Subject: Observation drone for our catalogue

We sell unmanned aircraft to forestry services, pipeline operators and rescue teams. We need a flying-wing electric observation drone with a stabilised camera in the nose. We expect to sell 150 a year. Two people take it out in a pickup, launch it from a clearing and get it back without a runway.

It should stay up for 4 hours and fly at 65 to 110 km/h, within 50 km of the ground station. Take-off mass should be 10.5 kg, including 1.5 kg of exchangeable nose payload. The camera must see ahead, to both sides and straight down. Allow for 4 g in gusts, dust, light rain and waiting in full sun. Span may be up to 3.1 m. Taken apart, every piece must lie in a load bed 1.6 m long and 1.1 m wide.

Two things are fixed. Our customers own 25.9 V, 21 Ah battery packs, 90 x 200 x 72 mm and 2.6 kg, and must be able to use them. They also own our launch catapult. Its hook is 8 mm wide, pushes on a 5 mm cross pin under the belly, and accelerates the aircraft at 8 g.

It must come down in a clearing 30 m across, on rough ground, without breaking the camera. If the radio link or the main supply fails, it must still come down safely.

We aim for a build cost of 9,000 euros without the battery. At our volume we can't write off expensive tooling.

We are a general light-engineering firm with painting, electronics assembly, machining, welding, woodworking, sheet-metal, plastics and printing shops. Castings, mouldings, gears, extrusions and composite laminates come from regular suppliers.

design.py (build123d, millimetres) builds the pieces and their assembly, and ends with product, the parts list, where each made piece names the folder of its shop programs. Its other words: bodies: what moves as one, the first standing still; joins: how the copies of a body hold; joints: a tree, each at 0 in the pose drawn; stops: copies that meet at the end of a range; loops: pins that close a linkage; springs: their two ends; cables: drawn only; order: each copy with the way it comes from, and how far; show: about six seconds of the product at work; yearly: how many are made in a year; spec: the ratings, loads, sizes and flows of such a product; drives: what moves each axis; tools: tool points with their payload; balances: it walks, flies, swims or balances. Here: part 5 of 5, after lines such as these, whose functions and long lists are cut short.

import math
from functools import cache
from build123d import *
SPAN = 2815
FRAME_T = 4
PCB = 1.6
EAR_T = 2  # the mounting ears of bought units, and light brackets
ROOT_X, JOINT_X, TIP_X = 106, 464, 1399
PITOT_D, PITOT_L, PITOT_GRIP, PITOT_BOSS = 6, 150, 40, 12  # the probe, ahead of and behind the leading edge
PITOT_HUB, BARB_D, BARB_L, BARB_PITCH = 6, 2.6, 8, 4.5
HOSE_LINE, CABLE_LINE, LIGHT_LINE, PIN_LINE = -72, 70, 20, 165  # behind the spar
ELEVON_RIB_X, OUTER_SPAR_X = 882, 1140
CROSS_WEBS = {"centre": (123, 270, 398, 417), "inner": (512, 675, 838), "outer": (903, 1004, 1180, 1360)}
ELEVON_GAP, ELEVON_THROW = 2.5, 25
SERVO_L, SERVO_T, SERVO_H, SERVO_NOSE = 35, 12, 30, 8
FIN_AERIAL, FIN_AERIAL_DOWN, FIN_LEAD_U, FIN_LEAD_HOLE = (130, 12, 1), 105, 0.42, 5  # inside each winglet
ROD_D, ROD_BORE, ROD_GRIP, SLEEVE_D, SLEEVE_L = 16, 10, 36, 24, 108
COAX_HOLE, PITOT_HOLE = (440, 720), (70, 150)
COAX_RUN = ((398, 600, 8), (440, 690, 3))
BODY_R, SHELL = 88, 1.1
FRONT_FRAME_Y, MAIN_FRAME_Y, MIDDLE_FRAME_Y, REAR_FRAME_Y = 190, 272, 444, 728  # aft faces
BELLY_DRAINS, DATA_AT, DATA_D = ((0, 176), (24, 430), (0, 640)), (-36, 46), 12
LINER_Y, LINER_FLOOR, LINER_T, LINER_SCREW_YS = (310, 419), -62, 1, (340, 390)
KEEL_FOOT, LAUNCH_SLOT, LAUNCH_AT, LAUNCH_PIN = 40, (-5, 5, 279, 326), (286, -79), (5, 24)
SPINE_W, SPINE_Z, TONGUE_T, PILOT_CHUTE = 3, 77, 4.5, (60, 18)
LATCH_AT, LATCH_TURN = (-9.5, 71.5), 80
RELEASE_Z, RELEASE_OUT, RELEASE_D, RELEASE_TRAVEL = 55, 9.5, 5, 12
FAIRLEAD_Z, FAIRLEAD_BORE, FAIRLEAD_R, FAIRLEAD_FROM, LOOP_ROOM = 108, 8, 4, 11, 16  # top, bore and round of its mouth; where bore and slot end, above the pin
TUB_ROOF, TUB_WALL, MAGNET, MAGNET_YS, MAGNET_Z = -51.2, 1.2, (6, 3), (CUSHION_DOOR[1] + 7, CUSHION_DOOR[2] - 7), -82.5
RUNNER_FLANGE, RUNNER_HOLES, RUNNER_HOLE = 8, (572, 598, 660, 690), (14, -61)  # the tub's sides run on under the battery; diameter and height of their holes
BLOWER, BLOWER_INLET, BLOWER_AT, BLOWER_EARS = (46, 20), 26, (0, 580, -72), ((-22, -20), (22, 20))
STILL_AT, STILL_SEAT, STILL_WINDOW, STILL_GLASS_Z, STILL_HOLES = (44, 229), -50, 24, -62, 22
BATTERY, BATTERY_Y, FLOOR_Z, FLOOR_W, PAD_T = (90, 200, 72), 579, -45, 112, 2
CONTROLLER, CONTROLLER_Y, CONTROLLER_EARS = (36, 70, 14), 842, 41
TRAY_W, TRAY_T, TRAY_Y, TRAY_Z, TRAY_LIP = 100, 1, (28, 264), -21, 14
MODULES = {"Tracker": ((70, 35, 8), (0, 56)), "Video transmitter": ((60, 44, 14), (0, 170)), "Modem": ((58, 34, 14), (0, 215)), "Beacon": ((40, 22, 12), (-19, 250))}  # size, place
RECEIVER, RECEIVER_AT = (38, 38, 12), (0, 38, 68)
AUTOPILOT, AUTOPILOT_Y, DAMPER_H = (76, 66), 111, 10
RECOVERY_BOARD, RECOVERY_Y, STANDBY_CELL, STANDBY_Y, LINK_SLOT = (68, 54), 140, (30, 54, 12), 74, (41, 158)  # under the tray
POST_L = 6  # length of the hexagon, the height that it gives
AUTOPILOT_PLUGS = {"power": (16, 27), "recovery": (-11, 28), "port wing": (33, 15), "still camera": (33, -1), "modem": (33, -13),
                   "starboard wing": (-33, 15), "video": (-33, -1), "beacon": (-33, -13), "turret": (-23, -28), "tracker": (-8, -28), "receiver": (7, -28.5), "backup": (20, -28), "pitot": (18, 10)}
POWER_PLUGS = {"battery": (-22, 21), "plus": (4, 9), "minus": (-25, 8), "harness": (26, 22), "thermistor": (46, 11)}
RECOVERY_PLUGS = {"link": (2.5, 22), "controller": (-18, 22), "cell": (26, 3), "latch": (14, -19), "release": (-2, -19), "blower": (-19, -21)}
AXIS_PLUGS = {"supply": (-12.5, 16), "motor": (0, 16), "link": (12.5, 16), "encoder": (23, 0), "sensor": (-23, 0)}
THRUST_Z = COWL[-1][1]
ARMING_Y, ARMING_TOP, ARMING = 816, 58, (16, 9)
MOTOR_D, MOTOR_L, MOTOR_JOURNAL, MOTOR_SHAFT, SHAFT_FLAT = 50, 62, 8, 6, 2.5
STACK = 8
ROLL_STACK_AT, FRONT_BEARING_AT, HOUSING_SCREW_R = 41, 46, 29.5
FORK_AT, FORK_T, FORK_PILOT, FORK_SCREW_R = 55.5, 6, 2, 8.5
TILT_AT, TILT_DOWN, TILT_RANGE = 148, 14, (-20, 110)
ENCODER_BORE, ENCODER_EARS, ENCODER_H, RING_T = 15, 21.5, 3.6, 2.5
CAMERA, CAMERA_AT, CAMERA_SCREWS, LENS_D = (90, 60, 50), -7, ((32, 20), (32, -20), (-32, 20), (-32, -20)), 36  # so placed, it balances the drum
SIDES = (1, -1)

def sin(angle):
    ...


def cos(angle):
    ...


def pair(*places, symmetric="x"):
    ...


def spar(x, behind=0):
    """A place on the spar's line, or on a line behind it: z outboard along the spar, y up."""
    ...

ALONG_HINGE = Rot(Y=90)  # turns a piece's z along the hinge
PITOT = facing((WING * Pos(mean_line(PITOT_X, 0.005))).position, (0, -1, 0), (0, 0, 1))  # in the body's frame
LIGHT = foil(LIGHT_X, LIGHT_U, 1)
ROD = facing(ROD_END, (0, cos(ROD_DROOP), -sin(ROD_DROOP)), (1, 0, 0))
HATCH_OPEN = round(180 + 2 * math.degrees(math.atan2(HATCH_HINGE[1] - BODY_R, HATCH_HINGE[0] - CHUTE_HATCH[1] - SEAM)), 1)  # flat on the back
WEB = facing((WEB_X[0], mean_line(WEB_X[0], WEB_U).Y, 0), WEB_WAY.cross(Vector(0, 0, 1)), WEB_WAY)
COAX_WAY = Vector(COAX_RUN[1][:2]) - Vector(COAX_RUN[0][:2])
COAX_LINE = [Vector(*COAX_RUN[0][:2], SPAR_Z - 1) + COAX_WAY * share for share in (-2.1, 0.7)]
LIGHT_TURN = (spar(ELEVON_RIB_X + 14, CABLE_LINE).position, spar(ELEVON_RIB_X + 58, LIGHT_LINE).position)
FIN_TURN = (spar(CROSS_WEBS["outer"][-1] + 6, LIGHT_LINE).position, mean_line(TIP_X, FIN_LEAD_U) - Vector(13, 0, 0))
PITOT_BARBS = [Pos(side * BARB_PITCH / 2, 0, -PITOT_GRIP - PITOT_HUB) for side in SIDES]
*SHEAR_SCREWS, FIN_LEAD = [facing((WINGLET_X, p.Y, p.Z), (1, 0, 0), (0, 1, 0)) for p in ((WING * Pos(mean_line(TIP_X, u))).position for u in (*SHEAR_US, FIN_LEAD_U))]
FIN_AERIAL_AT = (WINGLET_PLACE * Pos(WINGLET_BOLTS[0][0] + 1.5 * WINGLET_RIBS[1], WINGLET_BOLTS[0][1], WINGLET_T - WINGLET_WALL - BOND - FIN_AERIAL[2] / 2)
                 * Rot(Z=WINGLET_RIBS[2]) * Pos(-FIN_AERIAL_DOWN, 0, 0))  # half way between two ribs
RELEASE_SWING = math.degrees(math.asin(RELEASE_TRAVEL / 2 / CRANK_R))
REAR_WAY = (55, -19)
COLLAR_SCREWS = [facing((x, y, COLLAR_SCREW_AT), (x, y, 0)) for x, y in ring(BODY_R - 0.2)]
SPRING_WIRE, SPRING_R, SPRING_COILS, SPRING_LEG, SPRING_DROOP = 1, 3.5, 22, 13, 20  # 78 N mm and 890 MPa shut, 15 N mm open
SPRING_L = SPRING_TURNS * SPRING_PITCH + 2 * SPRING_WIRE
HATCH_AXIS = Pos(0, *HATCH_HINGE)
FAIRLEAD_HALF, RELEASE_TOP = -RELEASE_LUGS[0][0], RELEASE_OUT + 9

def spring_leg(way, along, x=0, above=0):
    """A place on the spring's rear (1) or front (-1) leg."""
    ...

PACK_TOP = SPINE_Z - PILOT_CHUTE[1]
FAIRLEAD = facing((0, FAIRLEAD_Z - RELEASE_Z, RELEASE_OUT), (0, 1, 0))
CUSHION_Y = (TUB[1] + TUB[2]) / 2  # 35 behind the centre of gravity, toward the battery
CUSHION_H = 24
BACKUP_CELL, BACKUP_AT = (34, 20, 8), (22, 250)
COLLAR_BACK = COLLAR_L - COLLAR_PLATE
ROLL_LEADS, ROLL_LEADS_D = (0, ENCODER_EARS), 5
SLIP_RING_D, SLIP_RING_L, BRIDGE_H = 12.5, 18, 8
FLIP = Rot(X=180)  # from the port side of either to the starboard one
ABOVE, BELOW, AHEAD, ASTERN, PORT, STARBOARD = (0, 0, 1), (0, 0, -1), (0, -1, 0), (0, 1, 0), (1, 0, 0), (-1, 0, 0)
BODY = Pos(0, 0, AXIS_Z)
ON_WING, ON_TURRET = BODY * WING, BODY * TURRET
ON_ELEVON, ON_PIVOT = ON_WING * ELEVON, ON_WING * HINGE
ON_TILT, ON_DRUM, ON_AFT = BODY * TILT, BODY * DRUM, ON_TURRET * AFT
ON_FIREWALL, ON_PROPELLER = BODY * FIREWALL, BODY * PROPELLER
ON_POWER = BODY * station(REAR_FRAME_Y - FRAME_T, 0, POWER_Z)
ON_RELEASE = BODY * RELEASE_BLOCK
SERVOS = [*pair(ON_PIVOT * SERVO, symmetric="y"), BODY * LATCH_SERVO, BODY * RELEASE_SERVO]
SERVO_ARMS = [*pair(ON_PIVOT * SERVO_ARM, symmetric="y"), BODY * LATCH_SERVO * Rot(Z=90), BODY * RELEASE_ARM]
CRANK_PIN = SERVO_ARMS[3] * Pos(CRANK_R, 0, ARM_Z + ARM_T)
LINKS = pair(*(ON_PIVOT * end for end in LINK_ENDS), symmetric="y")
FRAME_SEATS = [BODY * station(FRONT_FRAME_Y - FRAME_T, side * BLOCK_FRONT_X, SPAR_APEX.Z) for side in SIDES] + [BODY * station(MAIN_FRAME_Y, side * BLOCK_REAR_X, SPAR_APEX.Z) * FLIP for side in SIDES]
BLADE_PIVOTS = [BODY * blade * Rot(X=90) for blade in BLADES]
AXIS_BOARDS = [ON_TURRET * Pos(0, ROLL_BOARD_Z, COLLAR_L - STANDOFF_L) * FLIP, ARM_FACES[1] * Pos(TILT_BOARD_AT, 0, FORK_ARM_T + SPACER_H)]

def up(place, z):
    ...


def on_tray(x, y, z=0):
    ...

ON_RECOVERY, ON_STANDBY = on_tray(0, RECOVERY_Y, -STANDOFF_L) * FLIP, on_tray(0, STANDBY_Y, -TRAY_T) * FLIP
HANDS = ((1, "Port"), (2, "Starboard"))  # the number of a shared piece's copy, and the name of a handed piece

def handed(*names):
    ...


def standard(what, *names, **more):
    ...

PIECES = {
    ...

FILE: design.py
    **standard("ISO10642 M3x8", "Hatch screw", "Liner screw"),
    **standard("ISO10642 M3x16", "Winglet screw", material="nylon", finish="white plastic"),  # they break before the wing does
    **standard("ISO10642 M4x10", "Collar screw", finish="blackened steel"),
    **standard("ISO4026 M4x5", "Yoke screw"),
    **standard("ISO4032 M2", "Jam nut"),
    **standard("ISO4035 M3", "Post nut"),
    **standard("ISO10511 M2", "Horn nut", "Arm nut"),
    **standard("ISO10511 M3", "Lock nut M3", "Blade nut"),
    **standard("ISO10511 M4", "Release nut"),
    **standard("ISO7089 M3", "Washer M3"),
    **standard("ISO7089 M4", "Frame washer", "Release washer"),
}

# ---------------------------------------------------------------- what holds and moves


def copies(name, count, after=0):
    return [f"{name}-{after + k + 1}" for k in range(count)]


def ones(*names):
    return [f"{name}-1" for name in names]


def join(how, base, *others):
    return [[other, base, how] for other in others]


def point(place):
    return [round(v, 3) for v in place.position]


def way(place):
    return [round(v, 6) for v in Plane(place).z_dir]


def hinge(name, on, place, **more):
    return {"name": name, "type": "hinge", "on": on, "moves": name, "at": point(place), "axis": way(place), **more}


def wing_joins(k, hand):
    own, shared = (lambda name: f"{hand} {name}-1"), (lambda name: f"{name}-{k}")
    centre_ribs, panel_ribs = [own("centre core"), shared("Joint rib")], [shared("Root rib"), own("inner core"), shared("Elevon rib"), own("outer core")]
    elevon_parts = [own("horn rib"), shared("Inner elevon frame"), shared("Outer elevon frame"), shared("Elevon end rib")]
    return [
        *join("glue", "Upper shell-1", own("front fairing"), own("rear fairing"), shared("Seam strip")),
        *join("glue", "Lower shell-1", own("rear fairing"), own("rail"), shared("Seam strip")),
        *join("glue", "Front frame-1", own("rail")),
        *join("glue", shared("Centre spar"), "Spar block-1", own("front fairing"), *centre_ribs),
        *join("glue", shared("Joint rib"), f"Pin socket-{2 * k - 1}", shared("Wing socket")),
        *join("glue", shared("Joint rib"), own("hard point")),
        *join("glue", own("centre upper skin"), own("front fairing"), own("rear fairing"), own("hard point"), own("rod fairing"), *centre_ribs),
        *join("glue", own("centre front skin"), own("front fairing"), own("seam backer"), *centre_ribs),
        *join("glue", own("centre rear skin"), own("rear fairing"), own("rod fairing"), own("seam backer"), own("hard point"), *centre_ribs),
        *join("glue", own("centre upper skin"), own("centre front skin"), own("centre rear skin")),  # over the cores' nose and tail strips, with filled epoxy
        *join("glue", own("upper skin"), own("lower skin")),
        *join("glue", shared("Elevon shell A"), shared("Elevon shell B")),
        *join("glue", shared("Rod"), own("rod fairing"), shared("Aerial")),
        *join("press", shared("Rod"), shared("Rod sleeve")),
        *join("press", f"Pin socket-{2 * k - 1}", shared("Lock insert")),
        *join("glue", shared("Panel spar"), shared("Joiner"), shared("Spar reducer"), *panel_ribs[:3]),
        *join("glue", shared("Outer spar"), shared("Spar reducer"), shared("Tip reducer"), panel_ribs[3]),
        *join("glue", shared("Tip spar"), shared("Tip reducer"), own("tip rib")),
        *join("glue", shared("Root rib"), f"Pin socket-{2 * k}", shared("Wing plug")),
        *join("glue", f"Pin socket-{2 * k}", shared("Incidence pin")),
        *join("glue", shared("Elevon rib"), shared("Hinge block")),
        *join("glue", own("lower skin"), *panel_ribs, shared("Rear web"), own("tip rib"), own("servo frame")),
        *join("glue", own("upper skin"), *panel_ribs, shared("Rear web"), own("tip rib"), own("servo frame")),
        *join("glue", own("outer core"), own("servo frame")),
        *join("glue", own("tip rib"), own("light")),
        *join("press", own("tip rib"), *copies("Tip insert", 2, 2 * k - 2)),
        *join("glue", shared("Elevon shell A"), *elevon_parts),
        *join("glue", shared("Elevon shell B"), *elevon_parts),
        *join("glue", f"Hinge tube-{2 * k - 1}", *elevon_parts[:2]),
        *join("glue", f"Hinge tube-{2 * k}", *elevon_parts[2:]),
        *join("glue", shared("Rear web"), shared("Hinge lug"), own("outer core")),
        *join("glue", own("winglet"), shared("Winglet panel"), shared("Winglet aerial")),
        *join("press", own("rail"), shared("Rail insert")),
    ]


FRAMES = ones("Front frame", "Main frame", "Middle frame", "Rear frame", "Nose ring", "Tail frame")
JOINS = [
    *join("glue", "Lower shell-1", *FRAMES, *ones("Upper shell", "Keel", "Cushion tub", "Camera cradle")),
    *join("glue", "Upper shell-1", *FRAMES, *ones("Parachute coaming", "Battery coaming", "Hatch bracket")),
    *join("glue", "Keel-1", *ones("Main frame", "Middle frame", "Launch pin")),
    *join("press", "Keel-1", *copies("Keel insert", 2)),
    *join("glue", "Battery floor-1", *ones("Middle frame", "Rear frame", "Battery pad", "Cushion tub"), *copies("Battery stop", 2), *copies("Battery gusset", 2)),
    *[[f"Battery gusset-{k}", f"Battery stop-{k}", "glue"] for k in (1, 2)],
    *join("glue", "Controller shelf-1", *ones("Rear frame", "Tail frame")),
    *join("glue", "Main frame-1", "Servo mount-1"),
    *join("glue", "Middle frame-1", "Servo mount-2", *ones("Battery coaming", "Cushion tub", "Data socket")),
    *join("glue", "Battery coaming-1", "Hatch gasket-1"),
    *join("glue", "Cushion tub-1", "Air cushion-1", *copies("Magnet", 2)),
    *join("glue", "Cushion door-1", *copies("Magnet", 2, 2)),
    *join("magnet", "Magnet-1", "Magnet-3"),
    *join("magnet", "Magnet-2", "Magnet-4"),
    *join("glue", "Camera cradle-1", "Still window-1"),
    *join("glue", "Cell pad-1", "Tray-1", "Backup cell-1"),
    *[link for pad in copies("Cell pad", 2, 1) for link in join("glue", pad, "Tray-1", "Standby cell-1")],
    *join("press", "Tray-1", *copies("Tray standoff", 4)),
    *join("glue", "Pitot mount-1", *ones("Pitot tube", "Port centre core", "Port centre upper skin", "Port centre front skin")),
    *join("glue", "Tail cowl-1", "Arming socket-1"),
    *join("press", "Arming socket-1", "Arming plug-1"),  # plugged in, and pulled by hand
    *join("tie", "Battery-1", *copies("Battery strap", 2)),
    *[[strap, closure, "sew"] for strap, closure in zip(copies("Battery strap", 2), copies("Strap closure", 2))],  # at one end; the other is drawn tight and hooked on
    *join("rests", "Parachute-1", "Pilot chute-1"),
    *join("rests", "Parachute liner-1", "Parachute-1"),
    *join("glue", "Hatch bracket-1", "Hatch pin-1"),
    *join("press", "Nose ring-1", *copies("Nose insert", 4)),
    *join("press", "Tail frame-1", *copies("Tail insert", 4)),
    *join("press", "Tail cowl-1", *copies("Cowl insert", 4)),
    *join("press", "Battery coaming-1", *copies("Hatch insert", 2)),
    *wing_joins(*HANDS[0]),
    *wing_joins(*HANDS[1]),
    *join("press", "Collar-1", "Collar key-1", *copies("Standoff", 4)),
    *join("glue", "Collar-1", "Sweep seal-1", "Lead bush-1", "Rear bearing outer-1"),
    *join("glue", "Roll housing-1", "Roll stator-1", "Front bearing outer-1"),
    *join("glue", "Roll shaft-1", "Roll rotor-1", "Encoder ring-1", "Slip ring rotor-1", "Pivot liner-2"),
    *join("press", "Roll shaft-1", "Front bearing inner-1", "Rear bearing inner-1"),
    *join("glue", "Slip ring bridge-1", "Slip ring case-1"),
    *join("press", "Fork base-1", *copies("Head dowel", 2)),
    *join("glue", "Tilt housing-1", "Tilt stator-1"),

    *join("glue", "Fork arm-1", "Tilt bearing outer-1"),
    *join("glue", "Fork arm-2", "Tilt bearing outer-2"),
    *join("glue", "Motor pivot-1", "Tilt rotor-1"),
    *join("press", "Motor pivot-1", "Tilt bearing inner-1"),
    *join("glue", "Encoder pivot-1", "Encoder ring-2", "Pivot liner-1"),
    *join("press", "Encoder pivot-1", "Tilt bearing inner-2"),
    *join("press", "Port drum-1", *copies("Drum insert", 4)),
    *join("glue", "Camera-1", "Motion sensor-1", "Lens-1"),
    *[link for shell in ones(*handed("head shell")) for link in join("glue", shell, *ones("Head frame", "Head strip", "Window frame"))],
    *join("glue", *ones(*handed("head shell"))),
    *join("glue", "Window frame-1", "Window-1"),
]

BODIES = {
    "airframe": ["Lower shell-1"],
    "turret roll": [*ones("Roll shaft", "Roll rotor", "Front bearing inner", "Rear bearing inner", "Encoder ring", "Slip ring rotor", "Fork base", "Bearing retainer", "Tilt stop", "Tilt housing",
                          "Tilt stator", "Tilt windings", *handed("head shell"), "Head strip", "Head frame", "Trim weight", "Trim screw", "Window frame", "Window"),
                    "Encoder head-2", "Axis board-2", "Pivot liner-2", *copies("Fork screw", 4), *copies("Fork arm", 2), *copies("Fork arm screw", 4),
                    *copies("Tilt bearing outer", 2), *copies("Tilt housing screw", 4), *copies("Encoder screw", 2), *copies("Tilt spacer", 4), *copies("Tilt board screw", 4),
                    *copies("Head screw", 4), *copies("Head dowel", 2), *copies("Retainer screw", 4)],
    "camera tilt": [*ones("Port drum", "Starboard drum", "Encoder spacer", "Camera", "Lens", "Motion sensor", "Motor pivot", "Encoder pivot", "Pivot liner", "Rotor spacer", "Tilt rotor"), "Encoder ring-2",
                    *copies("Tilt bearing inner", 2), *copies("Pivot screw", 6), *copies("Drum insert", 4), *copies("Drum screw", 4), *copies("Camera screw", 4)],
    "propeller": [*ones("Motor bell", "Yoke", "Spinner"), *copies("Yoke screw", 2), *copies("Blade screw", 2), *copies("Blade spacer", 2), *copies("Blade nut", 2)],
    "first blade": ["Blade-1"],
    "second blade": ["Blade-2"],
    "hatch latch": ["Servo arm-3"],
    "parachute hatch": ["Parachute hatch-1"],
    "release crank": ["Servo arm-4", "Crank pin-1", "Crank sleeve-1"],
    "release pin": ["Release pin-1"],
}
JOINTS = [
    hinge("turret roll", "airframe", ON_TURRET),
    hinge("camera tilt", "turret roll", ON_TILT, range=[limit - TILT_DOWN for limit in TILT_RANGE]),
    hinge("propeller", "airframe", ON_PROPELLER),
    hinge("first blade", "propeller", BLADE_PIVOTS[0], range=[0, 90], holds_by="load"),
    hinge("second blade", "propeller", BLADE_PIVOTS[1], range=[0, 90], holds_by="load"),
    hinge("hatch latch", "airframe", SERVO_ARMS[2], range=[-LATCH_TURN, 0]),
    hinge("parachute hatch", "airframe", BODY * HATCH_AXIS * Rot(Y=-90), range=[0, HATCH_OPEN], after={"hatch latch": -LATCH_TURN}),
    hinge("release crank", "airframe", SERVO_ARMS[3], range=[0, 2 * RELEASE_SWING]),
    {"name": "release pin", "type": "slide", "on": "airframe", "moves": "release pin", "at": point(up(ON_RELEASE, RELEASE_OUT)), "axis": [1, 0, 0], "range": [0, RELEASE_TRAVEL]},
]
LOOPS = [{"between": ["release pin", "release crank"], "type": "slot", "at": point(CRANK_PIN), "axis": [0, 0, 1], "along": [0, 1, 0]}]
SERVO_RATING = {"rated": 0.7, "peak": 2.2, "speed": 545}
DRIVES = [
    {"joint": "turret roll", "by": ["Roll stator-1", "Roll rotor-1"], "rated": 0.25, "peak": 0.7, "speed": 120},
    {"joint": "camera tilt", "by": ["Tilt stator-1", "Tilt rotor-1"], "rated": 0.1, "peak": 0.28, "speed": 120},
    {"joint": "propeller", "by": ["Motor stator-1", "Motor bell-1"], "rated": 0.8, "peak": 1.3, "speed": 48000},  # 29 A, and 48 A for seconds
    {"joint": "hatch latch", "by": ["Servo-3", "Servo arm-3"], **SERVO_RATING},
    {"joint": "release crank", "by": ["Servo-4", "Servo arm-4"], **SERVO_RATING},
]
for k, hand in HANDS:  # arm, rod and horn make a parallelogram; a positive angle lowers the elevon on either side
    side, (at_arm, at_horn) = hand.lower(), LINKS[2 * k - 2:2 * k]
    sense, throw = (Location(), FLIP)[k - 1], [-ELEVON_THROW, ELEVON_THROW]
    BODIES[f"{side} elevon"] = [f"{hand} horn rib-1", f"Link ball-{2 * k}", *copies("Hinge tube", 2, 2 * k - 2),
                                *(f"{name}-{k}" for name in ("Elevon shell A", "Elevon shell B", "Elevon end rib", "Inner elevon frame", "Outer elevon frame", "Horn screw", "Horn nut"))]
    BODIES[f"{side} elevon servo"] = [f"Servo arm-{k}", f"Arm screw-{k}", f"Arm nut-{k}", f"Link ball-{2 * k - 1}"]
    BODIES[f"{side} pushrod"] = [f"Pushrod-{k}", *copies("Link eye", 2, 2 * k - 2), *copies("Jam nut", 2, 2 * k - 2)]
    JOINTS += [hinge(f"{side} elevon servo", "airframe", SERVO_ARMS[k - 1] * sense, range=throw), hinge(f"{side} pushrod", f"{side} elevon servo", at_arm),
               hinge(f"{side} elevon", "airframe", pair(ON_PIVOT * Rot(Y=-90))[k - 1] * sense, range=throw)]
    LOOPS.append({"between": [f"{side} pushrod", f"{side} elevon"], "at": point(at_horn), "axis": way(at_horn)})
    DRIVES.append({"joint": f"{side} elevon servo", "by": [f"Servo-{k}", f"Servo arm-{k}"], **SERVO_RATING})

# ---------------------------------------------------------------- order of assembly


def put(names, origin=None, travel=30):
    """One step. origin: the way that the copies come from, or a place whose z points that way."""
    step = {"put": [names] if isinstance(names, str) else names}
    return step if origin is None else {**step, "from": way(origin) if isinstance(origin, Location) else list(origin), "travel": travel}


def each(name, places, after=0):
    return [put(copy, place) for copy, place in zip(copies(name, len(places), after), places)]


def group(name, *steps):
    return {"group": name, "steps": list(steps)}


def wing_steps(k, hand):
    own, shared, side = (lambda name: f"{hand} {name}-1"), (lambda name: f"{name}-{k}"), hand.lower()
    here = lambda place: pair(place)[k - 1]
    top, under, normal = here(ON_WING), here(ON_WING * FLIP), here(ON_PIVOT)
    outboard, inboard, sideways = here(ON_WING * spar(0)), here(ON_WING * spar(0) * FLIP), (PORT, STARBOARD)[k - 1]
    hinge_out, hinge_in, rod = here(ON_PIVOT * ALONG_HINGE), here(ON_PIVOT * Rot(Y=-90)), here(BODY * ROD)
    centre = [
        put(own("front fairing"), sideways, 150),
        put(own("rear fairing"), sideways, 150),
        put(shared("Centre spar"), outboard, 200),
        put(own("centre core"), under, 80),
        group(f"{side} joint rib", put(shared("Joint rib")), put(f"Pin socket-{2 * k - 1}", inboard, 50), put(shared("Lock insert"), top), put(shared("Wing socket"), outboard)),
        put(f"@{side} joint rib", outboard, 80),
        *([put("@pitot", under, 60)] if hand == "Port" else []),
        put(own("hard point"), under, 60),
        put(own("seam backer"), under, 60),
        put(own("centre front skin"), under, 60),
        put(own("centre rear skin"), under, 60),
        put(own("centre upper skin"), top, 80),
        group(f"{side} rod", put(own("rod fairing")), put(shared("Rod"), rod, 60), put(shared("Aerial"), rod, 160), put(shared("Rod sleeve"), rod, 120)),
        put(f"@{side} rod", here(ON_WING * Rot(X=-92)), 320),
    ]
    panel_steps = [  # each rib is pushed up against a core, and the lower skin lies in a cradle of its own form, which sets the twist
        group(f"{side} tip", put(own("tip rib")), put(copies("Tip insert", 2, 2 * k - 2), sideways), put(own("light"), top)),
        group(f"{side} spar",
              put(shared("Panel spar")), put(shared("Joiner"), inboard, 220), put(shared("Root rib"), inboard, 230), put(f"Pin socket-{2 * k}", outboard, 50),
              put(shared("Incidence pin"), inboard, 60), put(shared("Wing plug"), inboard), put(own("inner core"), under, 60), put(shared("Elevon rib"), outboard, 50),
              put(shared("Hinge block"), hinge_in), put(shared("Spar reducer"), outboard, 80), put(shared("Outer spar"), outboard, 80),
              put(shared("Tip reducer"), outboard, 60), put(shared("Tip spar"), outboard, 60), put(own("outer core"), under, 60), put(f"@{side} tip", outboard)),
        group(f"{side} web", put(shared("Rear web")), put(shared("Hinge lug"), here(ON_WING * WEB * FLIP))),
        group(f"{side} winglet", put(own("winglet")), *[put(shared(name), (STARBOARD, PORT)[k - 1]) for name in ("Winglet aerial", "Winglet panel")]),
        group(f"{side} inner elevon", put(shared("Inner elevon frame")), put(f"Hinge tube-{2 * k - 1}", hinge_in, 270), put(own("horn rib"), hinge_in)),
        group(f"{side} outer elevon", put(shared("Outer elevon frame")), put(f"Hinge tube-{2 * k}", hinge_out, 270), put(shared("Elevon end rib"), hinge_out)),
        group(f"{side} elevon",
              put(shared(f"Elevon shell {'BA'[k - 1]}")), put([f"@{side} inner elevon", f"@{side} outer elevon"], normal), put(shared(f"Elevon shell {'AB'[k - 1]}"), normal, 40)),
        group(f"{side} pushrod", put(shared("Pushrod")),
              *[put(names, here(ON_PIVOT * Rot(X=turn))) for j, turn in ((2 * k - 1, 90), (2 * k, -90)) for names in (f"Jam nut-{j}", [f"Link eye-{j}", f"Link ball-{j}"])]),
        group(f"{side} servo", put([shared("Servo"), shared("Servo arm")]), put(f"@{side} pushrod", hinge_in), put(shared("Arm screw"), hinge_in), put(shared("Arm nut"), hinge_out)),
        group(f"{side} panel",
              put(own("lower skin")), put(f"@{side} spar", top, 60), put(f"@{side} web", top), put(own("servo frame"), top, 40),
              put(f"@{side} elevon", normal, 50), put(shared("Hinge rod"), hinge_out, 600), put(own("upper skin"), top, 60),
              put(f"@{side} servo", normal, 60), put(copies("Servo screw", 3, 3 * k - 3), normal, 40), put(shared("Horn screw"), hinge_out), put(shared("Horn nut"), hinge_in),
              put(own("servo cover"), normal, 40), put(copies("Cover screw", 2, 2 * k - 2), normal),
              put(f"@{side} winglet", sideways), put(copies("Winglet screw", 2, 2 * k - 2), sideways)),
        put(f"@{side} panel", outboard, 230),
        put(shared("Lock screw"), top),
    ]
    return centre + panel_steps


RADIAL = [ON_TURRET * at for at in COLLAR_SCREWS]
BODY_STEPS = [
    group("spar frames",
          put("Spar block-1"), put("Front frame-1", AHEAD), put("Main frame-1", ASTERN), *each("Frame washer", FRAME_SEATS), *each("Frame screw", FRAME_SEATS),
          put("Servo mount-1", ASTERN), put(["Servo-3", "Servo arm-3"], ASTERN), put(copies("Servo screw", 3, 6), ASTERN)),
    group("release", put("Release block-1"), put("Release pin-1", PORT, 60)),
    group("release servo", put(["Servo-4", "Servo arm-4"]), put("Crank sleeve-1", ABOVE), put("Crank pin-1", ABOVE)),
    group("middle frame",
          put("Middle frame-1"), put("Data socket-1", ASTERN), put("Servo mount-2", ASTERN), put("@release servo", ASTERN, 50), put(copies("Servo screw", 3, 9), ASTERN),
          put("@release", ABOVE, 50), put(copies("Release screw", 2), AHEAD), put(copies("Release washer", 2), ASTERN), put(copies("Release nut", 2), ASTERN)),
    group("rear frame",
          put("Rear frame-1"), put(copies("Power post", 4), AHEAD), put(copies("Post nut", 4), ASTERN), put("Power board-1", AHEAD), put(copies("Power screw", 4), AHEAD)),
    group("controller",
          put("Controller shelf-1"), put("Motor controller-1", ABOVE), put(copies("Controller screw", 2), ABOVE), put(copies("Washer M3", 2), BELOW), put(copies("Lock nut M3", 2), BELOW)),
    group("tail frame", put("Tail frame-1"), put(copies("Tail insert", 4), ASTERN)),
    group("battery bay",
          put("Battery floor-1"), put(copies("Battery stop", 2), ABOVE), put(copies("Battery gusset", 2), ABOVE), put("Battery pad-1", ABOVE),
          {"put": copies("Battery strap", 2), "in_place": "threaded"}, put("@middle frame", AHEAD), put("@rear frame", ASTERN)),
    group("tail", put("@tail frame"), {"put": ["@controller"], "path": [[0, 0, 6], [0, -190, 0]]}),
    group("cushion", put("Cushion tub-1"), put(copies("Magnet", 2), BELOW), put("Air cushion-1", BELOW, 50)),
    group("cradle", put("Camera cradle-1"), put("Still window-1", ABOVE)),
    group("keel", put("Keel-1"), put("Launch pin-1", PORT), put(copies("Keel insert", 2), ABOVE)),
    group("coaming", put("Battery coaming-1"), put(copies("Hatch insert", 2), ABOVE)),
    group("upper shell", put("Upper shell-1"), put("Parachute coaming-1", BELOW, 100), put("@coaming", BELOW, 100)),
    group("nose ring", put("Nose ring-1"), *each("Nose insert", RADIAL), put("Satellite receiver-1", ABOVE), put(copies("Receiver screw", 2), BELOW)),
    *[group(f"{hand.lower()} rail", put(f"{hand} rail-1"), put(f"Rail insert-{k}", AHEAD)) for k, hand in HANDS],
    group("frames", put("@battery bay"), put("@tail", ASTERN)),
    put("Lower shell-1"),
    put("@cushion", ABOVE, 100),
    put("@cradle", ABOVE, 100),
    put("@keel", ABOVE, 100),
    put("@spar frames", ABOVE, 180),
    put("@frames", ABOVE, 180),
    put(copies("Seam strip", 2), AHEAD, 660),
    put(["@port rail", "@starboard rail"], AHEAD, 280),
    put("@upper shell", ABOVE, 180),
    put("@nose ring", AHEAD, 80),
    group("pitot", put("Pitot mount-1"), put("Pitot tube-1", ASTERN, PITOT_L + PITOT_GRIP + 10)),  # with both hoses on its barbs
]
FITTING_STEPS = [
    group("tray",
          put("Tray-1"), put(copies("Tray standoff", 4), ABOVE), put([*(f"{name}-1" for name in MODULES), "Cell pad-1", *copies("Damper", 4)], ABOVE), put("Backup cell-1", ABOVE), put(copies("Module screw", 12), BELOW),
          put("Autopilot board-1", ABOVE), put(copies("Autopilot screw", 4), ABOVE),
          put(copies("Cell pad", 2, 1), BELOW), put("Standby cell-1", BELOW), put("Recovery board-1", BELOW), put(copies("Recovery screw", 4), BELOW)),
    put("@tray", AHEAD, 300),  # its leads are plugged in while it stands out of the nose
    put(copies("Tray screw", 2), AHEAD, 60),
    group("cowl", put("Tail cowl-1"), put(copies("Cowl insert", 4), ASTERN), put("Arming socket-1", ABOVE)),
    put("@cowl", ASTERN, 130),
    put(copies("Cowl screw", 4), ASTERN, 200),
    group("motor", put(["Motor stator-1", "Motor bell-1"]), put("Firewall-1", ASTERN, 60), put(copies("Motor screw", 4), ASTERN)),
    put("@motor", ASTERN, 80),
    put(copies("Firewall screw", 4), ASTERN),
    group("propeller", put("Yoke-1"), put(copies("Blade", 2), ASTERN, 50), *each("Blade screw", BLADE_PIVOTS),
          *[step for name in ("Blade spacer", "Blade nut") for step in each(name, [at * FLIP for at in BLADE_PIVOTS])]),
    put("@propeller", ASTERN, 40),
    *each("Yoke screw", [ON_PROPELLER * Rot(X=side * 90) for side in SIDES]),
    put("Spinner-1", ASTERN),
    group("cushion door", put("Cushion door-1"), put(copies("Magnet", 2, 2), ABOVE)),
    put("@cushion door", BELOW),
    {"put": ["Blower-1"], "path": [[0, 3, 0], [0, 0, 170]]},  # through the battery hatch and the floor's window
    put(copies("Blower screw", 2), ABOVE, 170),
    put("Battery-1", ABOVE, 160),
    put(copies("Strap closure", 2), ABOVE, 100),
    put("Hatch gasket-1", ABOVE),
    put("Battery hatch-1", ABOVE),
    put(copies("Hatch screw", 2), ABOVE),
    {"put": ["Still camera-1"], "path": [[-STILL_AT[0], 0, 0], [0, sum(LINER_Y) / 2 - STILL_AT[1], 0], [0, 0, 170]]},
    put(copies("Cradle screw", 2), BELOW, 50),
    put("Parachute liner-1", ABOVE, 170),
    put(copies("Liner screw", 2), ABOVE, 170),
    put("Parachute-1", ABOVE, 170),
    put("Pilot chute-1", ABOVE, 50),
    group("parachute hatch", put("Hatch bracket-1"), put("Hatch spring-1", AHEAD), put("Parachute hatch-1", AHEAD, 40), put("Hatch pin-1", PORT, 50)),
    {**put("@parachute hatch", ABOVE), "aside": {"Servo arm-3": [12, 0, 0]}},
]
TURRET_STEPS = [
    group("port drum",
          put("Port drum-1"), put(copies("Drum insert", 4), STARBOARD), put("Motor pivot-1", PORT), put(copies("Pivot screw", 3), STARBOARD, 50),
          put(["Camera-1", "Lens-1"], STARBOARD, 80), put(copies("Camera screw", 4), PORT), put("Motion sensor-1", STARBOARD, 40)),
    group("starboard drum", put("Starboard drum-1"), put("Encoder pivot-1", STARBOARD), put("Pivot liner-1", STARBOARD), put(copies("Pivot screw", 3, 3), PORT, 50)),
    group("port arm", put("Fork arm-1"), put(["Tilt bearing inner-1", "Tilt bearing outer-1"], STARBOARD), put("Tilt stop-1", STARBOARD)),
    group("starboard arm", put("Fork arm-2"), put(["Tilt bearing inner-2", "Tilt bearing outer-2"], PORT), put("Bearing retainer-1", PORT), put(copies("Retainer screw", 4), PORT)),
    group("fork base", put("Fork base-1"), put(copies("Head dowel", 2), AHEAD)),
    group("tilt motor", put("Tilt housing-1"), put(["Tilt stator-1", "Tilt windings-1"], PORT)),
    group("tilt joint",
          put("@port drum"), put("@starboard drum", STARBOARD, 50), put(copies("Drum screw", 4), STARBOARD, 50),
          put("@port arm", PORT, 40), put("Rotor spacer-1", PORT), put("@tilt motor", PORT), put("Tilt rotor-1", PORT), put(copies("Tilt housing screw", 4), PORT),
          put("@starboard arm", STARBOARD), put("Encoder spacer-1", STARBOARD), put("Encoder head-2", STARBOARD), put(copies("Encoder screw", 2), STARBOARD), put("Encoder ring-2", STARBOARD),
          put(copies("Tilt spacer", 4), STARBOARD), put("Axis board-2", STARBOARD), put(copies("Tilt board screw", 4), STARBOARD)),
    group("roll shaft", put("Roll shaft-1"), put("Roll rotor-1", ASTERN, 50), put(["Front bearing inner-1", "Front bearing outer-1"], AHEAD), put(["Rear bearing inner-1", "Rear bearing outer-1"], ASTERN)),
    group("roll motor", put("Roll housing-1"), put("@roll shaft", ASTERN, 60), put(["Roll stator-1", "Roll windings-1"], ASTERN, 50)),
    group("slip ring", put("Slip ring bridge-1"), put(["Slip ring case-1", "Slip ring rotor-1"], AHEAD)),
    group("window", put("Window frame-1"), put("Window-1", (0, 1, 1), 60)),
    group("head frame", put("Head frame-1"), put("Trim weight-1", ASTERN), put("Trim screw-1", ASTERN, 40)),
    group("head", put("Port head shell-1"), put("@window", STARBOARD, 120), {"put": ["@head frame"], "path": [[0, 10, 0], [-120, 0, 0]]}, put("Head strip-1", BELOW),
          put("Starboard head shell-1", STARBOARD, 120)),
    group("turret",
          put("Collar-1"), put("Collar key-1", BELOW), put("Lead bush-1", AHEAD), put(copies("Standoff", 4), AHEAD), put("Sweep seal-1", AHEAD), put("Roll wave washer-1", AHEAD),
          put("@roll motor", AHEAD, 40), put(copies("Roll housing screw", 4), ASTERN), put("Encoder head-1", ASTERN), put("Encoder ring-1", ASTERN),
          put("@slip ring", ASTERN), put(copies("Bridge screw", 2), ASTERN), put("Axis board-1", ASTERN), put(copies("Roll board screw", 4), ASTERN),
          put("@fork base", AHEAD), put(copies("Fork screw", 4), AHEAD), put("Pivot liner-2", AHEAD), put("@tilt joint", AHEAD), put(copies("Fork arm screw", 4), ASTERN, 80),
          put("@head", AHEAD, 220), put(copies("Head screw", 4), ASTERN, 80)),
    put("@turret", AHEAD, 40),
    *each("Collar screw", RADIAL),
    put("Arming plug-1", ABOVE),
]

# ---------------------------------------------------------------- cables


def cable(d, colour, *route):
    """A route is points in the body's frame, places as assembled, and the names of the bodies that carry what follows."""
    stops, body = [], "airframe"
    for item in route:
        if isinstance(item, str):
            body = item
        else:
            stops.append((body, item.position if isinstance(item, Location) else Vector(item) + BODY.position))
    legs = [(b[1] - a[1]).normalized() for a, b in zip(stops, stops[1:])]
    ways = [legs[0], *((a + b).normalized() for a, b in zip(legs, legs[1:])), legs[-1]]
    return {"d": d, "finish": colour, "through": [[body, [round(v, 1) for v in at], [round(v, 3) for v in to]] for (body, at), to in zip(stops, ways)]}


def socket(board_place, at, rise=8):
    return [board_place * Pos(*at, PCB), board_place * Pos(*at, PCB + rise)]


def autopilot(name):
    return socket(on_tray(0, AUTOPILOT_Y, DAMPER_H), AUTOPILOT_PLUGS[name])


def lane(x, z, *frames):
    """Through the frames' cable ways."""
    return [(x, y - FRAME_T / 2, z) for y in frames]


def service_loop(inner, outer, z):
    """Forward along one x and back along another: slack enough to draw the tray out of the nose with the lead plugged in."""
    turn = LOOP_Y + abs(outer - inner) / 2
    return [(inner, 90, z), (inner, turn, z), ((inner + outer) / 2, LOOP_Y, z), (outer, turn, z), (outer, 130, z)]


def wing_cables(k, hand, radio):
    side = SIDES[k - 1]
    here = lambda *places: [pair(place if isinstance(place, Location) else BODY * Pos(place))[k - 1] for place in places]
    line = lambda x, z=0, behind=CABLE_LINE: ON_WING * spar(x, behind) * Pos(0, z, 0)
    plug = line(JOINT_X)
    turn = lambda share, z: ON_WING * Pos(LIGHT_TURN[0] + (LIGHT_TURN[1] - LIGHT_TURN[0]) * share) * Pos(0, 0, z)
    to_tip = lambda high, z, aside: [up(plug, 14), up(plug, 40), *[line(x, high, CABLE_LINE + aside) for x in (*CROSS_WEBS["inner"], ELEVON_RIB_X)], *[turn(share, high + z) for share in (0.1, 0.4, 0.8)],
                                     *[line(x, -0.5, LIGHT_LINE + aside) for x in (960, 990, *CROSS_WEBS["outer"][1:])]]
    return [
        cable(4, BLACK_LEAD, *autopilot(f"{hand.lower()} wing"), *here((34, 118, 14), *service_loop(36, 70, 18), *lane(68, 6, FRONT_FRAME_Y, MAIN_FRAME_Y), (69, 290, 20), (79, 305, 37), (94, 326, 36.5),
                                                                     line(ROOT_X, -1), *[line(x, -1) for x in CROSS_WEBS["centre"]], up(plug, -40), up(plug, -16))),
        cable(3, BLACK_LEAD, *here(up(plug, 14), up(plug, 40), *[line(x, -2) for x in (*CROSS_WEBS["inner"], ELEVON_RIB_X, 906, 927)],
                                   *[ON_PIVOT * Pos(at) for at in ((13, -105, 2), (20, -112, 2), (26, -121, 3), (37, -126, 3), (46, -122, 1))],
                                   SERVOS[0] * Pos(SERVO_L - SERVO_NOSE + 6, 0, -25), SERVOS[0] * Pos(SERVO_L - SERVO_NOSE, 0, -25))),
        cable(1.6, BLACK_LEAD, *here(*to_tip(2.5, 1.5, -1.2), ON_WING * Pos(LIGHT) * Pos(-18, -1, -7), ON_WING * Pos(LIGHT) * Pos(-8, 0, -8), ON_WING * Pos(LIGHT) * Pos(-1, 0, -8))),
        cable(2.5, "tan rubber", *here(*to_tip(1, -0.5, 0.8), ON_WING * Pos(FIN_TURN[0]), *[up(BODY * FIN_LEAD, z) for z in (-14, -3)], BODY * FIN_LEAD * Pos(0.5, -3, 4), BODY * FIN_LEAD * Pos(1, -14, 6),
                                       *[BODY * FIN_AERIAL_AT * Pos(x, 0, -z) for x, z in ((30, 3), (8, 2.6), (0, FIN_AERIAL[2] / 2))])),
        cable(2.5, "tan rubber", *here(*[(x, y - 3, z) for x, y, z in radio[:2]], *[(x, y, z + 3) for x, y, z in radio[2:]], *service_loop(50, 77, 6), *lane(59, 11, FRONT_FRAME_Y, MAIN_FRAME_Y), (63, 288, 26), (75, 302, 43.5), (93, 324, 44.5),
                                       line(ROOT_X, 6), *[line(x, 6) for x in CROSS_WEBS["centre"]], up(plug, -36) * Pos(0, 4, 0), up(plug, -16) * Pos(0, 4, 0))),
        cable(2.5, "tan rubber", *here(*radio, *service_loop(50, 77, 3), *lane(63, 12, FRONT_FRAME_Y, MAIN_FRAME_Y), (66, 288, 24), (77, 302, 41), (93, 324, 41.5), line(ROOT_X, 3), *[line(x, 3) for x in CROSS_WEBS["centre"][:2]],
                                       ON_WING * Pos(COAX_LINE[0] + COAX_WAY * 0.1 + Vector(0, 0, 3)), *[ON_WING * Pos(at) for at in COAX_RUN],
                                       *[ON_WING * Pos(COAX_HOLE[0], COAX_HOLE[1] + y, z) for y, z in ((-8, 1), (0, -3.5), (7, -9), (20, -13))], up(BODY * ROD, -58), up(BODY * ROD, -ROD_GRIP - 8))),
    ]


BLACK_LEAD, RED_LEAD, CORD = "black rubber", "red rubber", "white fabric"
LOOP_Y = 42
RECOVERY_WIRES = {name: socket(ON_RECOVERY, at, 14) for name, at in RECOVERY_PLUGS.items()}
POWER_FACE, POWER_BACK = up(ON_POWER, POST_L), up(ON_POWER, POST_L + PCB) * Rot(Y=180)
ROLL_PLUGS, TILT_PLUGS = ({name: socket(place, at, 6) for name, at in AXIS_PLUGS.items()} for place in AXIS_BOARDS)
POWER_WIRES = {name: socket(POWER_BACK, (-x, y), 12) for name, (x, y) in POWER_PLUGS.items()}
SLIP_RING_END = up(ON_AFT, ENCODER_H + BRIDGE_H - EAR_T + SLIP_RING_L)
FORWARD_FRAMES, BATTERY_TOP = (FRONT_FRAME_Y, MAIN_FRAME_Y), FLOOR_Z + PAD_T + BATTERY[2]

# Supply rails, all from the 7-cell pack through the power board, whose shunt and thermistor input watch the pack:
#   25.9 V, 40 A   arming plug with its fuse link -> motor controller -> three phases -> propeller motor; pulling the plug stops it
#   12 V, 4 A      harness -> autopilot -> video transmitter, turret lead -> roll board -> slip ring -> tilt board -> camera
#   7.4 V, 5 A     twice, a converter with its own current limit for each wing: harness -> autopilot -> wing lead -> elevon servo (4 A stalled); pulses from the autopilot's timers
#   5 V, 3 A       harness -> autopilot -> modem, tracker, still camera, receiver, lights; its charger keeps the backup cell
#   3.7 V          backup cell -> autopilot's latch -> beacon. The autopilot sets the latch at launch and clears it when the crew has the aircraft back; it holds by itself if the main supply dies
# The recovery board has its own controller. It feeds the latch and release servos (4 A stalled) and the blower (2.7 A), one at a time, through diodes from the starboard
# 7.4 V rail or from the standby cell, 6.6 V and 7 A. The throttle reaches the motor controller only through its switch, which rests on the board's own stop pulses.
# Armed at launch, on command or by itself when the autopilot falls silent, it brakes the motor, waits for the controller to report it still (2 s at most), opens the hatch,
# fills the cushion, and lets the canopy go when its accelerometer feels the touchdown. No two of its sockets take the same plug.
# Each axis board drives one torque motor (0.7 A rated, 2 A peak a phase; its bridges give 2.5 A) and reads that joint's encoder; the tilt board also reads the motion sensor.
# Video: camera -> tilt pivot -> roll shaft -> slip ring -> tracker -> autopilot board -> transmitter -> port aerials. The modem has the starboard ones.
# Each radio switches between its rod's aerial and the upright one in the winglet, whose lead passes the wing plug and parts at a slide-on plug if the winglet shears off.
# The turret's bus is terminated on the autopilot and, by its solder jumper, on the tilt board.
# The turret's two leads have slack enough to be unplugged with the collar drawn off.
# Heavy leads, servo leads and the blower's lead have in-line plugs; all are laced to the frames, and bedded in silicone where they pass a skin
CABLES = [
    *[cable(4.5, colour, (x, BATTERY_Y + 68, BATTERY_TOP), (x, BATTERY_Y + 74, 42), (x, BATTERY_Y + 92, 47), *socket(POWER_FACE, (x, POWER_PLUGS["battery"][1]), 24)[::-1])
      for x, colour in ((POWER_PLUGS["battery"][0] + 3.6, RED_LEAD), (POWER_PLUGS["battery"][0] - 3.6, BLACK_LEAD))],
    cable(1.6, BLACK_LEAD, (36, BATTERY_Y + 92, BATTERY_TOP), (40, BATTERY_Y + 100, 36), *socket(POWER_FACE, POWER_PLUGS["thermistor"], 16)[::-1]),
    cable(4.5, RED_LEAD, *POWER_WIRES["plus"], (0, 775, 28), (-4, 796, 23), (-4, 812, 30), (-4, ARMING_Y, ARMING_TOP - 16)),
    cable(4.5, RED_LEAD, (4, ARMING_Y, ARMING_TOP - 16), (6, ARMING_Y + 2, 28), (8, ARMING_Y + 4, 13)),
    cable(4.5, BLACK_LEAD, *POWER_WIRES["minus"], (-16, 772, 20), (-4, 792, 10), (0, CONTROLLER_Y - CONTROLLER[1] / 2, 9)),
    *[cable(3.5, BLACK_LEAD, (x, CONTROLLER_Y + CONTROLLER[1] / 2, 8), (x, 884, 10), *[(r * sin(a), y, THRUST_Z + r * cos(a)) for r, y in ((26, 898), (35, 916), (37, 942), (33, 955), (MOTOR_D / 2, 960))])
      for x, a in ((-8, -40), (0, 25), (8, 50))],
    cable(5, BLACK_LEAD, *autopilot("power"), (15, 136, 14), (10, 122, 27), *service_loop(10, 62, 28), (62, 166, 6), *lane(62, -3, *FORWARD_FRAMES, MIDDLE_FRAME_Y), (62, 640, 8), (61, 672, 26), (52, 687, 42), (35, 688, 48),
          *socket(POWER_FACE, POWER_PLUGS["harness"], 18)[::-1]),
    cable(2.5, BLACK_LEAD, *RECOVERY_WIRES["controller"], (-19, 110, -49), *service_loop(-20, -58, -48), (-61, 160, -22), *lane(-62, -3, *FORWARD_FRAMES, MIDDLE_FRAME_Y), (-60, 680, -10),
          (-REAR_WAY[0], REAR_FRAME_Y - 2, REAR_WAY[1]), (-38, 760, 4), (-15, 790, 6), (-12, CONTROLLER_Y - CONTROLLER[1] / 2, 6)),
    cable(3.5, BLACK_LEAD, *autopilot("recovery"), (-6, 146, 8), (22, 158, 4), (38, 160, -6), (*LINK_SLOT, TRAY_Z), (41, 146, -40), (27, 122, -54), (8, 118, -53), *RECOVERY_WIRES["link"][::-1]),
    cable(3, BLACK_LEAD, *RECOVERY_WIRES["cell"], (27, 130, -51), (26, 114, -46), (14, 108, -34), (8, STANDBY_Y + STANDBY_CELL[1] / 2, -30)),
    cable(2.5, BLACK_LEAD, *RECOVERY_WIRES["latch"], (13, 152, -57), *service_loop(10, 36, -58), (28, FRONT_FRAME_Y - 2, -55), (10, 230, -50), (6, MAIN_FRAME_Y - 2, -36), (10, 286, -12), (11, 282, 22),
          up(SERVOS[2] * Pos(20, 0, 0), -SERVO_H - 8), up(SERVOS[2] * Pos(20, 0, 0), -SERVO_H)),
    cable(2.5, BLACK_LEAD, *RECOVERY_WIRES["release"], (-4, 152, -57), *service_loop(-10, -36, -58), (-28, FRONT_FRAME_Y - 2, -55), (-10, 236, -48), (16, MAIN_FRAME_Y - 2, -20), (42, 294, -6), (55, 320, 2), (62, 420, 5),
          *lane(68, 6, MIDDLE_FRAME_Y), (66, MIDDLE_FRAME_Y + 8, 16), SERVOS[3] * Pos(SERVO_L - SERVO_NOSE, 0, -24)),
    cable(2.5, BLACK_LEAD, *autopilot("still camera"), (37, 104, 8), *service_loop(44, 74, 10), *lane(69, -3, FRONT_FRAME_Y), (72, 204, -14), (71, 215, -32), (STILL_AT[0] + 19, 220, -38)),
    cable(3, BLACK_LEAD, (STILL_AT[0] - 19, 240, -38), (12, 244, -36), (-14, MAIN_FRAME_Y - 2, -20), (-42, 292, -2), (-54, 330, 14), (-53, 412, 36), (-44, 425, 43), (DATA_AT[0], MIDDLE_FRAME_Y - 10, DATA_AT[1])),
    cable(2.5, BLACK_LEAD, *autopilot("modem"), (40, 110, 14), (40, 160, 6), (39, FRONT_FRAME_Y, 0), (39, 208, -10), (26, 215, -14)),
    cable(2.5, BLACK_LEAD, *autopilot("video"), (-42, 122, 10), (-43, 158, -6), (-37, 169, -13), (-27, 170, -14)),
    cable(3, BLACK_LEAD, *RECOVERY_WIRES["blower"], (-21, 152, -52), *service_loop(-24, -66, -42), (-68, 160, -18), *lane(-69, -3, *FORWARD_FRAMES, MIDDLE_FRAME_Y), (-66, 530, -28), (-60, 560, -48), (-48, RUNNER_HOLES[0], RUNNER_HOLE[1] + 2),
          (-36, RUNNER_HOLES[0] + 2, RUNNER_HOLE[1]), (-BLOWER[0] / 2, BLOWER_AT[1], RUNNER_HOLE[1])),
    cable(3, BLACK_LEAD, *autopilot("tracker"), (6, 74, 10), (36, 64, 2), (44, 58, -10), (32, 56, -17)),
    cable(2.5, BLACK_LEAD, *autopilot("receiver"), (2, 78, 14), (0, 68, 44), (14, 58, 58), (30, 48, 65), (30, 39, 72), (16, RECEIVER_AT[1], 74)),
    *[cable(1.2, colour, *[at * Pos(side, 0, 0) for at in autopilot("backup")], *[(x + side, y, z) for x, y, z in ((26, 96, 8), (26, 170, 8), (24, FRONT_FRAME_Y, 6), (24, 228, 0))],
            (BACKUP_AT[0] + 4 * side, BACKUP_AT[1] - 4, TRAY_Z + PAD_T + BACKUP_CELL[2])) for side, colour in zip(SIDES, (BLACK_LEAD, RED_LEAD))],
    cable(1.6, BLACK_LEAD, *autopilot("beacon"), (-35, 108, 8), (-35, 160, 8), (-35, FRONT_FRAME_Y, 6), (-40, 226, -4), (-46, 243, -12), (-43, 250, -15), (-36, 250, -15)),
    *[cable(3.5, "clear", *socket(on_tray(0, AUTOPILOT_Y, DAMPER_H), (AUTOPILOT_PLUGS["pitot"][0], AUTOPILOT_PLUGS["pitot"][1] + 2 * side)), (20, 118 + 2 * side, 24), *service_loop(24, 56, 40 + 2 * side),
            (62, PITOT_HOLE[1] + 2 * side - 3, 45), (PITOT_HOLE[0], PITOT_HOLE[1] + 2 * side, 53), (80, 160 + 2 * side, 58), (94, 182, 57 + 2 * side),
            *[ON_WING * spar(x, HOSE_LINE) * Pos(0, 2 * side, 0) for x in (ROOT_X, *CROSS_WEBS["centre"][:3])],
            *[BODY * PITOT * barb * Pos(0, y, -BARB_L - z) for y, z in ((1, 18), (0, 8), (0, 0))])
      for side, barb in zip(SIDES, PITOT_BARBS)],
    *wing_cables(*HANDS[0], [(27, 170, -14), (40, 169, -12), (49, 152, 0)]),
    *wing_cables(*HANDS[1], [(26, 215, -14), (38, 212, -10), (39, FRONT_FRAME_Y - 2, 4), (49, 152, 3)]),
    cable(3.5, BLACK_LEAD, *autopilot("turret"), (-28, 74, 20), (-48, 62, 26), (-62, 46, 36), (-54, 32, 52), (-34, 32, 48), (-17, 22, 37), *ROLL_PLUGS["supply"][::-1]),
    cable(3, BLACK_LEAD, *ROLL_PLUGS["link"], (12, 14, 32), (6, 28, 16), up(SLIP_RING_END * Pos(2, 0, 0), 6), SLIP_RING_END * Pos(2, 0, 0)),
    cable(2, BLACK_LEAD, (-32, 56, -17), (-43, 55, -12), (-54, 48, 0), (-50, 42, 18), (-30, 40, 20), (-12, 32, 5), up(SLIP_RING_END * Pos(-2, 0, 0), 6), SLIP_RING_END * Pos(-2, 0, 0)),
    cable(3, BLACK_LEAD, *ROLL_PLUGS["motor"], (0, 5, 29), (0, -4, ROLL_LEADS[1]), (0, -COLLAR_BACK, ROLL_LEADS[1]), (0, -ROLL_STACK_AT + STACK + 4, ROLL_LEADS[1])),
    cable(2, BLACK_LEAD, *ROLL_PLUGS["encoder"], (24, 3, 40), (24, -4, 26), (19, -12, 18), (12, -13.2, 10.6)),
    cable(3.5, BLACK_LEAD, "turret roll", up(ON_AFT, 1.6) * Pos(0, -1, 0), (0, -FORK_AT - FORK_T, 1), (-7, -69, 4), (-28, -70, 16), (-50, -73, 29), (-70, -76, 28), *TILT_PLUGS["supply"][::-1]),
    cable(2, "tan rubber", "turret roll", up(ON_AFT, 1.6) * Pos(0, 2, 0), (0, -FORK_AT - FORK_T, -2), (-7, -69, -6), (-28, -70, -16), (-50, -73, -29), (-74, -86, -28), (-86, -118, -14), (-86, -140, -5),
          (-76, -TILT_AT - 2.4, -1.2), (-64, -TILT_AT - 2.4, -1.2), "camera tilt", (-38, -TILT_AT - 2.4, -1.2), (-CAMERA[2] / 2, -TILT_AT - 2.4, -1.2)),
    cable(3, BLACK_LEAD, "turret roll", *TILT_PLUGS["motor"], (-73, -88, 28), (-54, -82, 36), (0, -70, 32), (54, -86, 32), (78, -112, 24), (84, -138, 17), (78, -TILT_AT, 16), (71.2, -TILT_AT, 16)),
    cable(2, BLACK_LEAD, "turret roll", *TILT_PLUGS["encoder"], (-70, -120, 0), (-62, -127, 0), (-56.3, -132, 0)),
    cable(3.5, BLACK_LEAD, "turret roll", *TILT_PLUGS["link"], (-80, -114, 13), (-84, -134, 5), (-74, -TILT_AT + 1, 0), (-64, -TILT_AT, 1), "camera tilt", (-38, -TILT_AT, 1), (-CAMERA[2] / 2, -TILT_AT, 1)),

    cable(1.5, BLACK_LEAD, "turret roll", *TILT_PLUGS["sensor"], (-78, -84, -6), (-82, -128, -5), (-72, -TILT_AT, -2), (-64, -TILT_AT, -2), "camera tilt", (-38, -TILT_AT, -2),
          ON_DRUM * Pos(-2, -8, -31), ON_DRUM * Pos(CAMERA_AT, -30, -29), ON_DRUM * Pos(CAMERA_AT, -34, -20), ON_DRUM * Pos(CAMERA_AT, -32.5, -11)),
    # Cords: the riser, from the pack over the fairlead's mouth and down its bore to the release pin; the cushion door's tether
    cable(3, CORD, (0, LINER_Y[1] - 16, PACK_TOP), (0, LINER_Y[1] - 4, SPINE_Z - 5), *[ON_RELEASE * Pos(0, z - RELEASE_Z, RELEASE_TOP + 2.2) for z in (BODY_R - 4, FAIRLEAD_Z - 4)],
          ON_RELEASE * Pos(0, FAIRLEAD.position.Y + 4, RELEASE_TOP - 3), up(ON_RELEASE * FAIRLEAD, -FAIRLEAD_R), ON_RELEASE * Pos(0, RELEASE_D / 2, RELEASE_OUT)),
    cable(1.2, CORD, (0, CUSHION_Y, TUB_ROOF - CUSHION_H), (0, CUSHION_Y + 15, MAGNET_Z), (0, CUSHION_Y + 30, SHELL - BODY_R)),
]

LOADS = [  # estimates: the catapult pushes at 8 g, the parachute opens at 5 g astern and then upward, each panel lifts a quarter of the weight at 4 g,
    # the propeller's static thrust, and the pack at 7 g as the cushion stops a descent of 5 m/s
    {"on": "Launch pin-1", "newtons": 910, "way": list(AHEAD), "at": point(BODY * Pos(0, *LAUNCH_AT))},
    {"on": "Release block-1", "newtons": 570, "way": list(ASTERN), "at": point(up(ON_RELEASE * FAIRLEAD, -FAIRLEAD_R))},
    {"on": "Release pin-1", "newtons": 570, "way": list(ABOVE), "at": point(up(ON_RELEASE, RELEASE_OUT))},
    *[{"on": f"Panel spar-{k}", "newtons": 115, "way": list(ABOVE), "at": point(pair(ON_WING * spar(ELEVON_RIB_X))[k - 1])} for k, _ in HANDS],
    {"on": "Yoke-1", "newtons": 45, "way": list(AHEAD), "at": point(ON_PROPELLER)},
    {"on": "Battery-1", "newtons": 180, "way": list(BELOW)},
]

product = {
    "name": "Flying-wing observation drone",
    "yearly": 150,
    "pieces": PIECES,
    "bodies": BODIES,
    "joins": JOINS,
    "joints": JOINTS,
    "loops": LOOPS,
    "stops": [
        {"joint": "parachute hatch", "at": 0, "between": ["Parachute hatch-1", "Parachute coaming-1"]},
        {"joint": "parachute hatch", "at": HATCH_OPEN, "between": ["Parachute hatch-1", "Battery hatch-1"]},
        {"joint": "release pin", "at": 0, "between": ["Release pin-1", "Release block-1"]},
        {"joint": "release pin", "at": RELEASE_TRAVEL, "between": ["Release pin-1", "Release screw-2"]},
        *[{"joint": joint, "at": at, "between": [blade, "Yoke-1"]} for joint, blade in (("first blade", "Blade-1"), ("second blade", "Blade-2")) for at in (0, 90)],
    ],
    "springs": [{"copy": "Hatch spring-1", "from": ["airframe", point(BODY * spring_leg(1, SPRING_LEG, SPRING_WIRE - SPRING_L / 2))],
                 "to": ["parachute hatch", point(BODY * spring_leg(-1, SPRING_LEG, SPRING_L / 2 - SPRING_WIRE))]}],
    "drives": DRIVES,
    "tools": [{"on": "Collar-1", "at": point(ON_TILT), "payload_kg": 1.5}],  # the payload is the exchangeable turret itself, which is drawn too
    "balances": True,
    "cables": CABLES,
    "order": [*BODY_STEPS, *wing_steps(*HANDS[0]), *wing_steps(*HANDS[1]), *FITTING_STEPS, *TURRET_STEPS],
    "show": [
        {"move": {"propeller": 1080, "port elevon servo": 20, "starboard elevon servo": 20, "camera tilt": 45}, "seconds": 1.2, "steady": True},
        {"move": {"propeller": 2520, "port elevon servo": -20, "starboard elevon servo": -20, "turret roll": 90}, "seconds": 1.6, "steady": True},
        {"move": {"propeller": 3960, "port elevon servo": -15, "starboard elevon servo": 15, "turret roll": -90, "camera tilt": 90}, "seconds": 1.6, "steady": True},
        {"move": {"first blade": 90, "second blade": 90, "turret roll": 180, "hatch latch": -LATCH_TURN, "port elevon servo": 0, "starboard elevon servo": 0}, "seconds": 1},
        {"move": {"parachute hatch": HATCH_OPEN}, "seconds": 0.6},
        {"move": {"release crank": 2 * RELEASE_SWING}, "seconds": 0.4},
    ],
    "spec": {"size": [SPAN, None, None], "grams": 10500, "volts": 25.9, "run_hours": 4, "loads": LOADS},
}
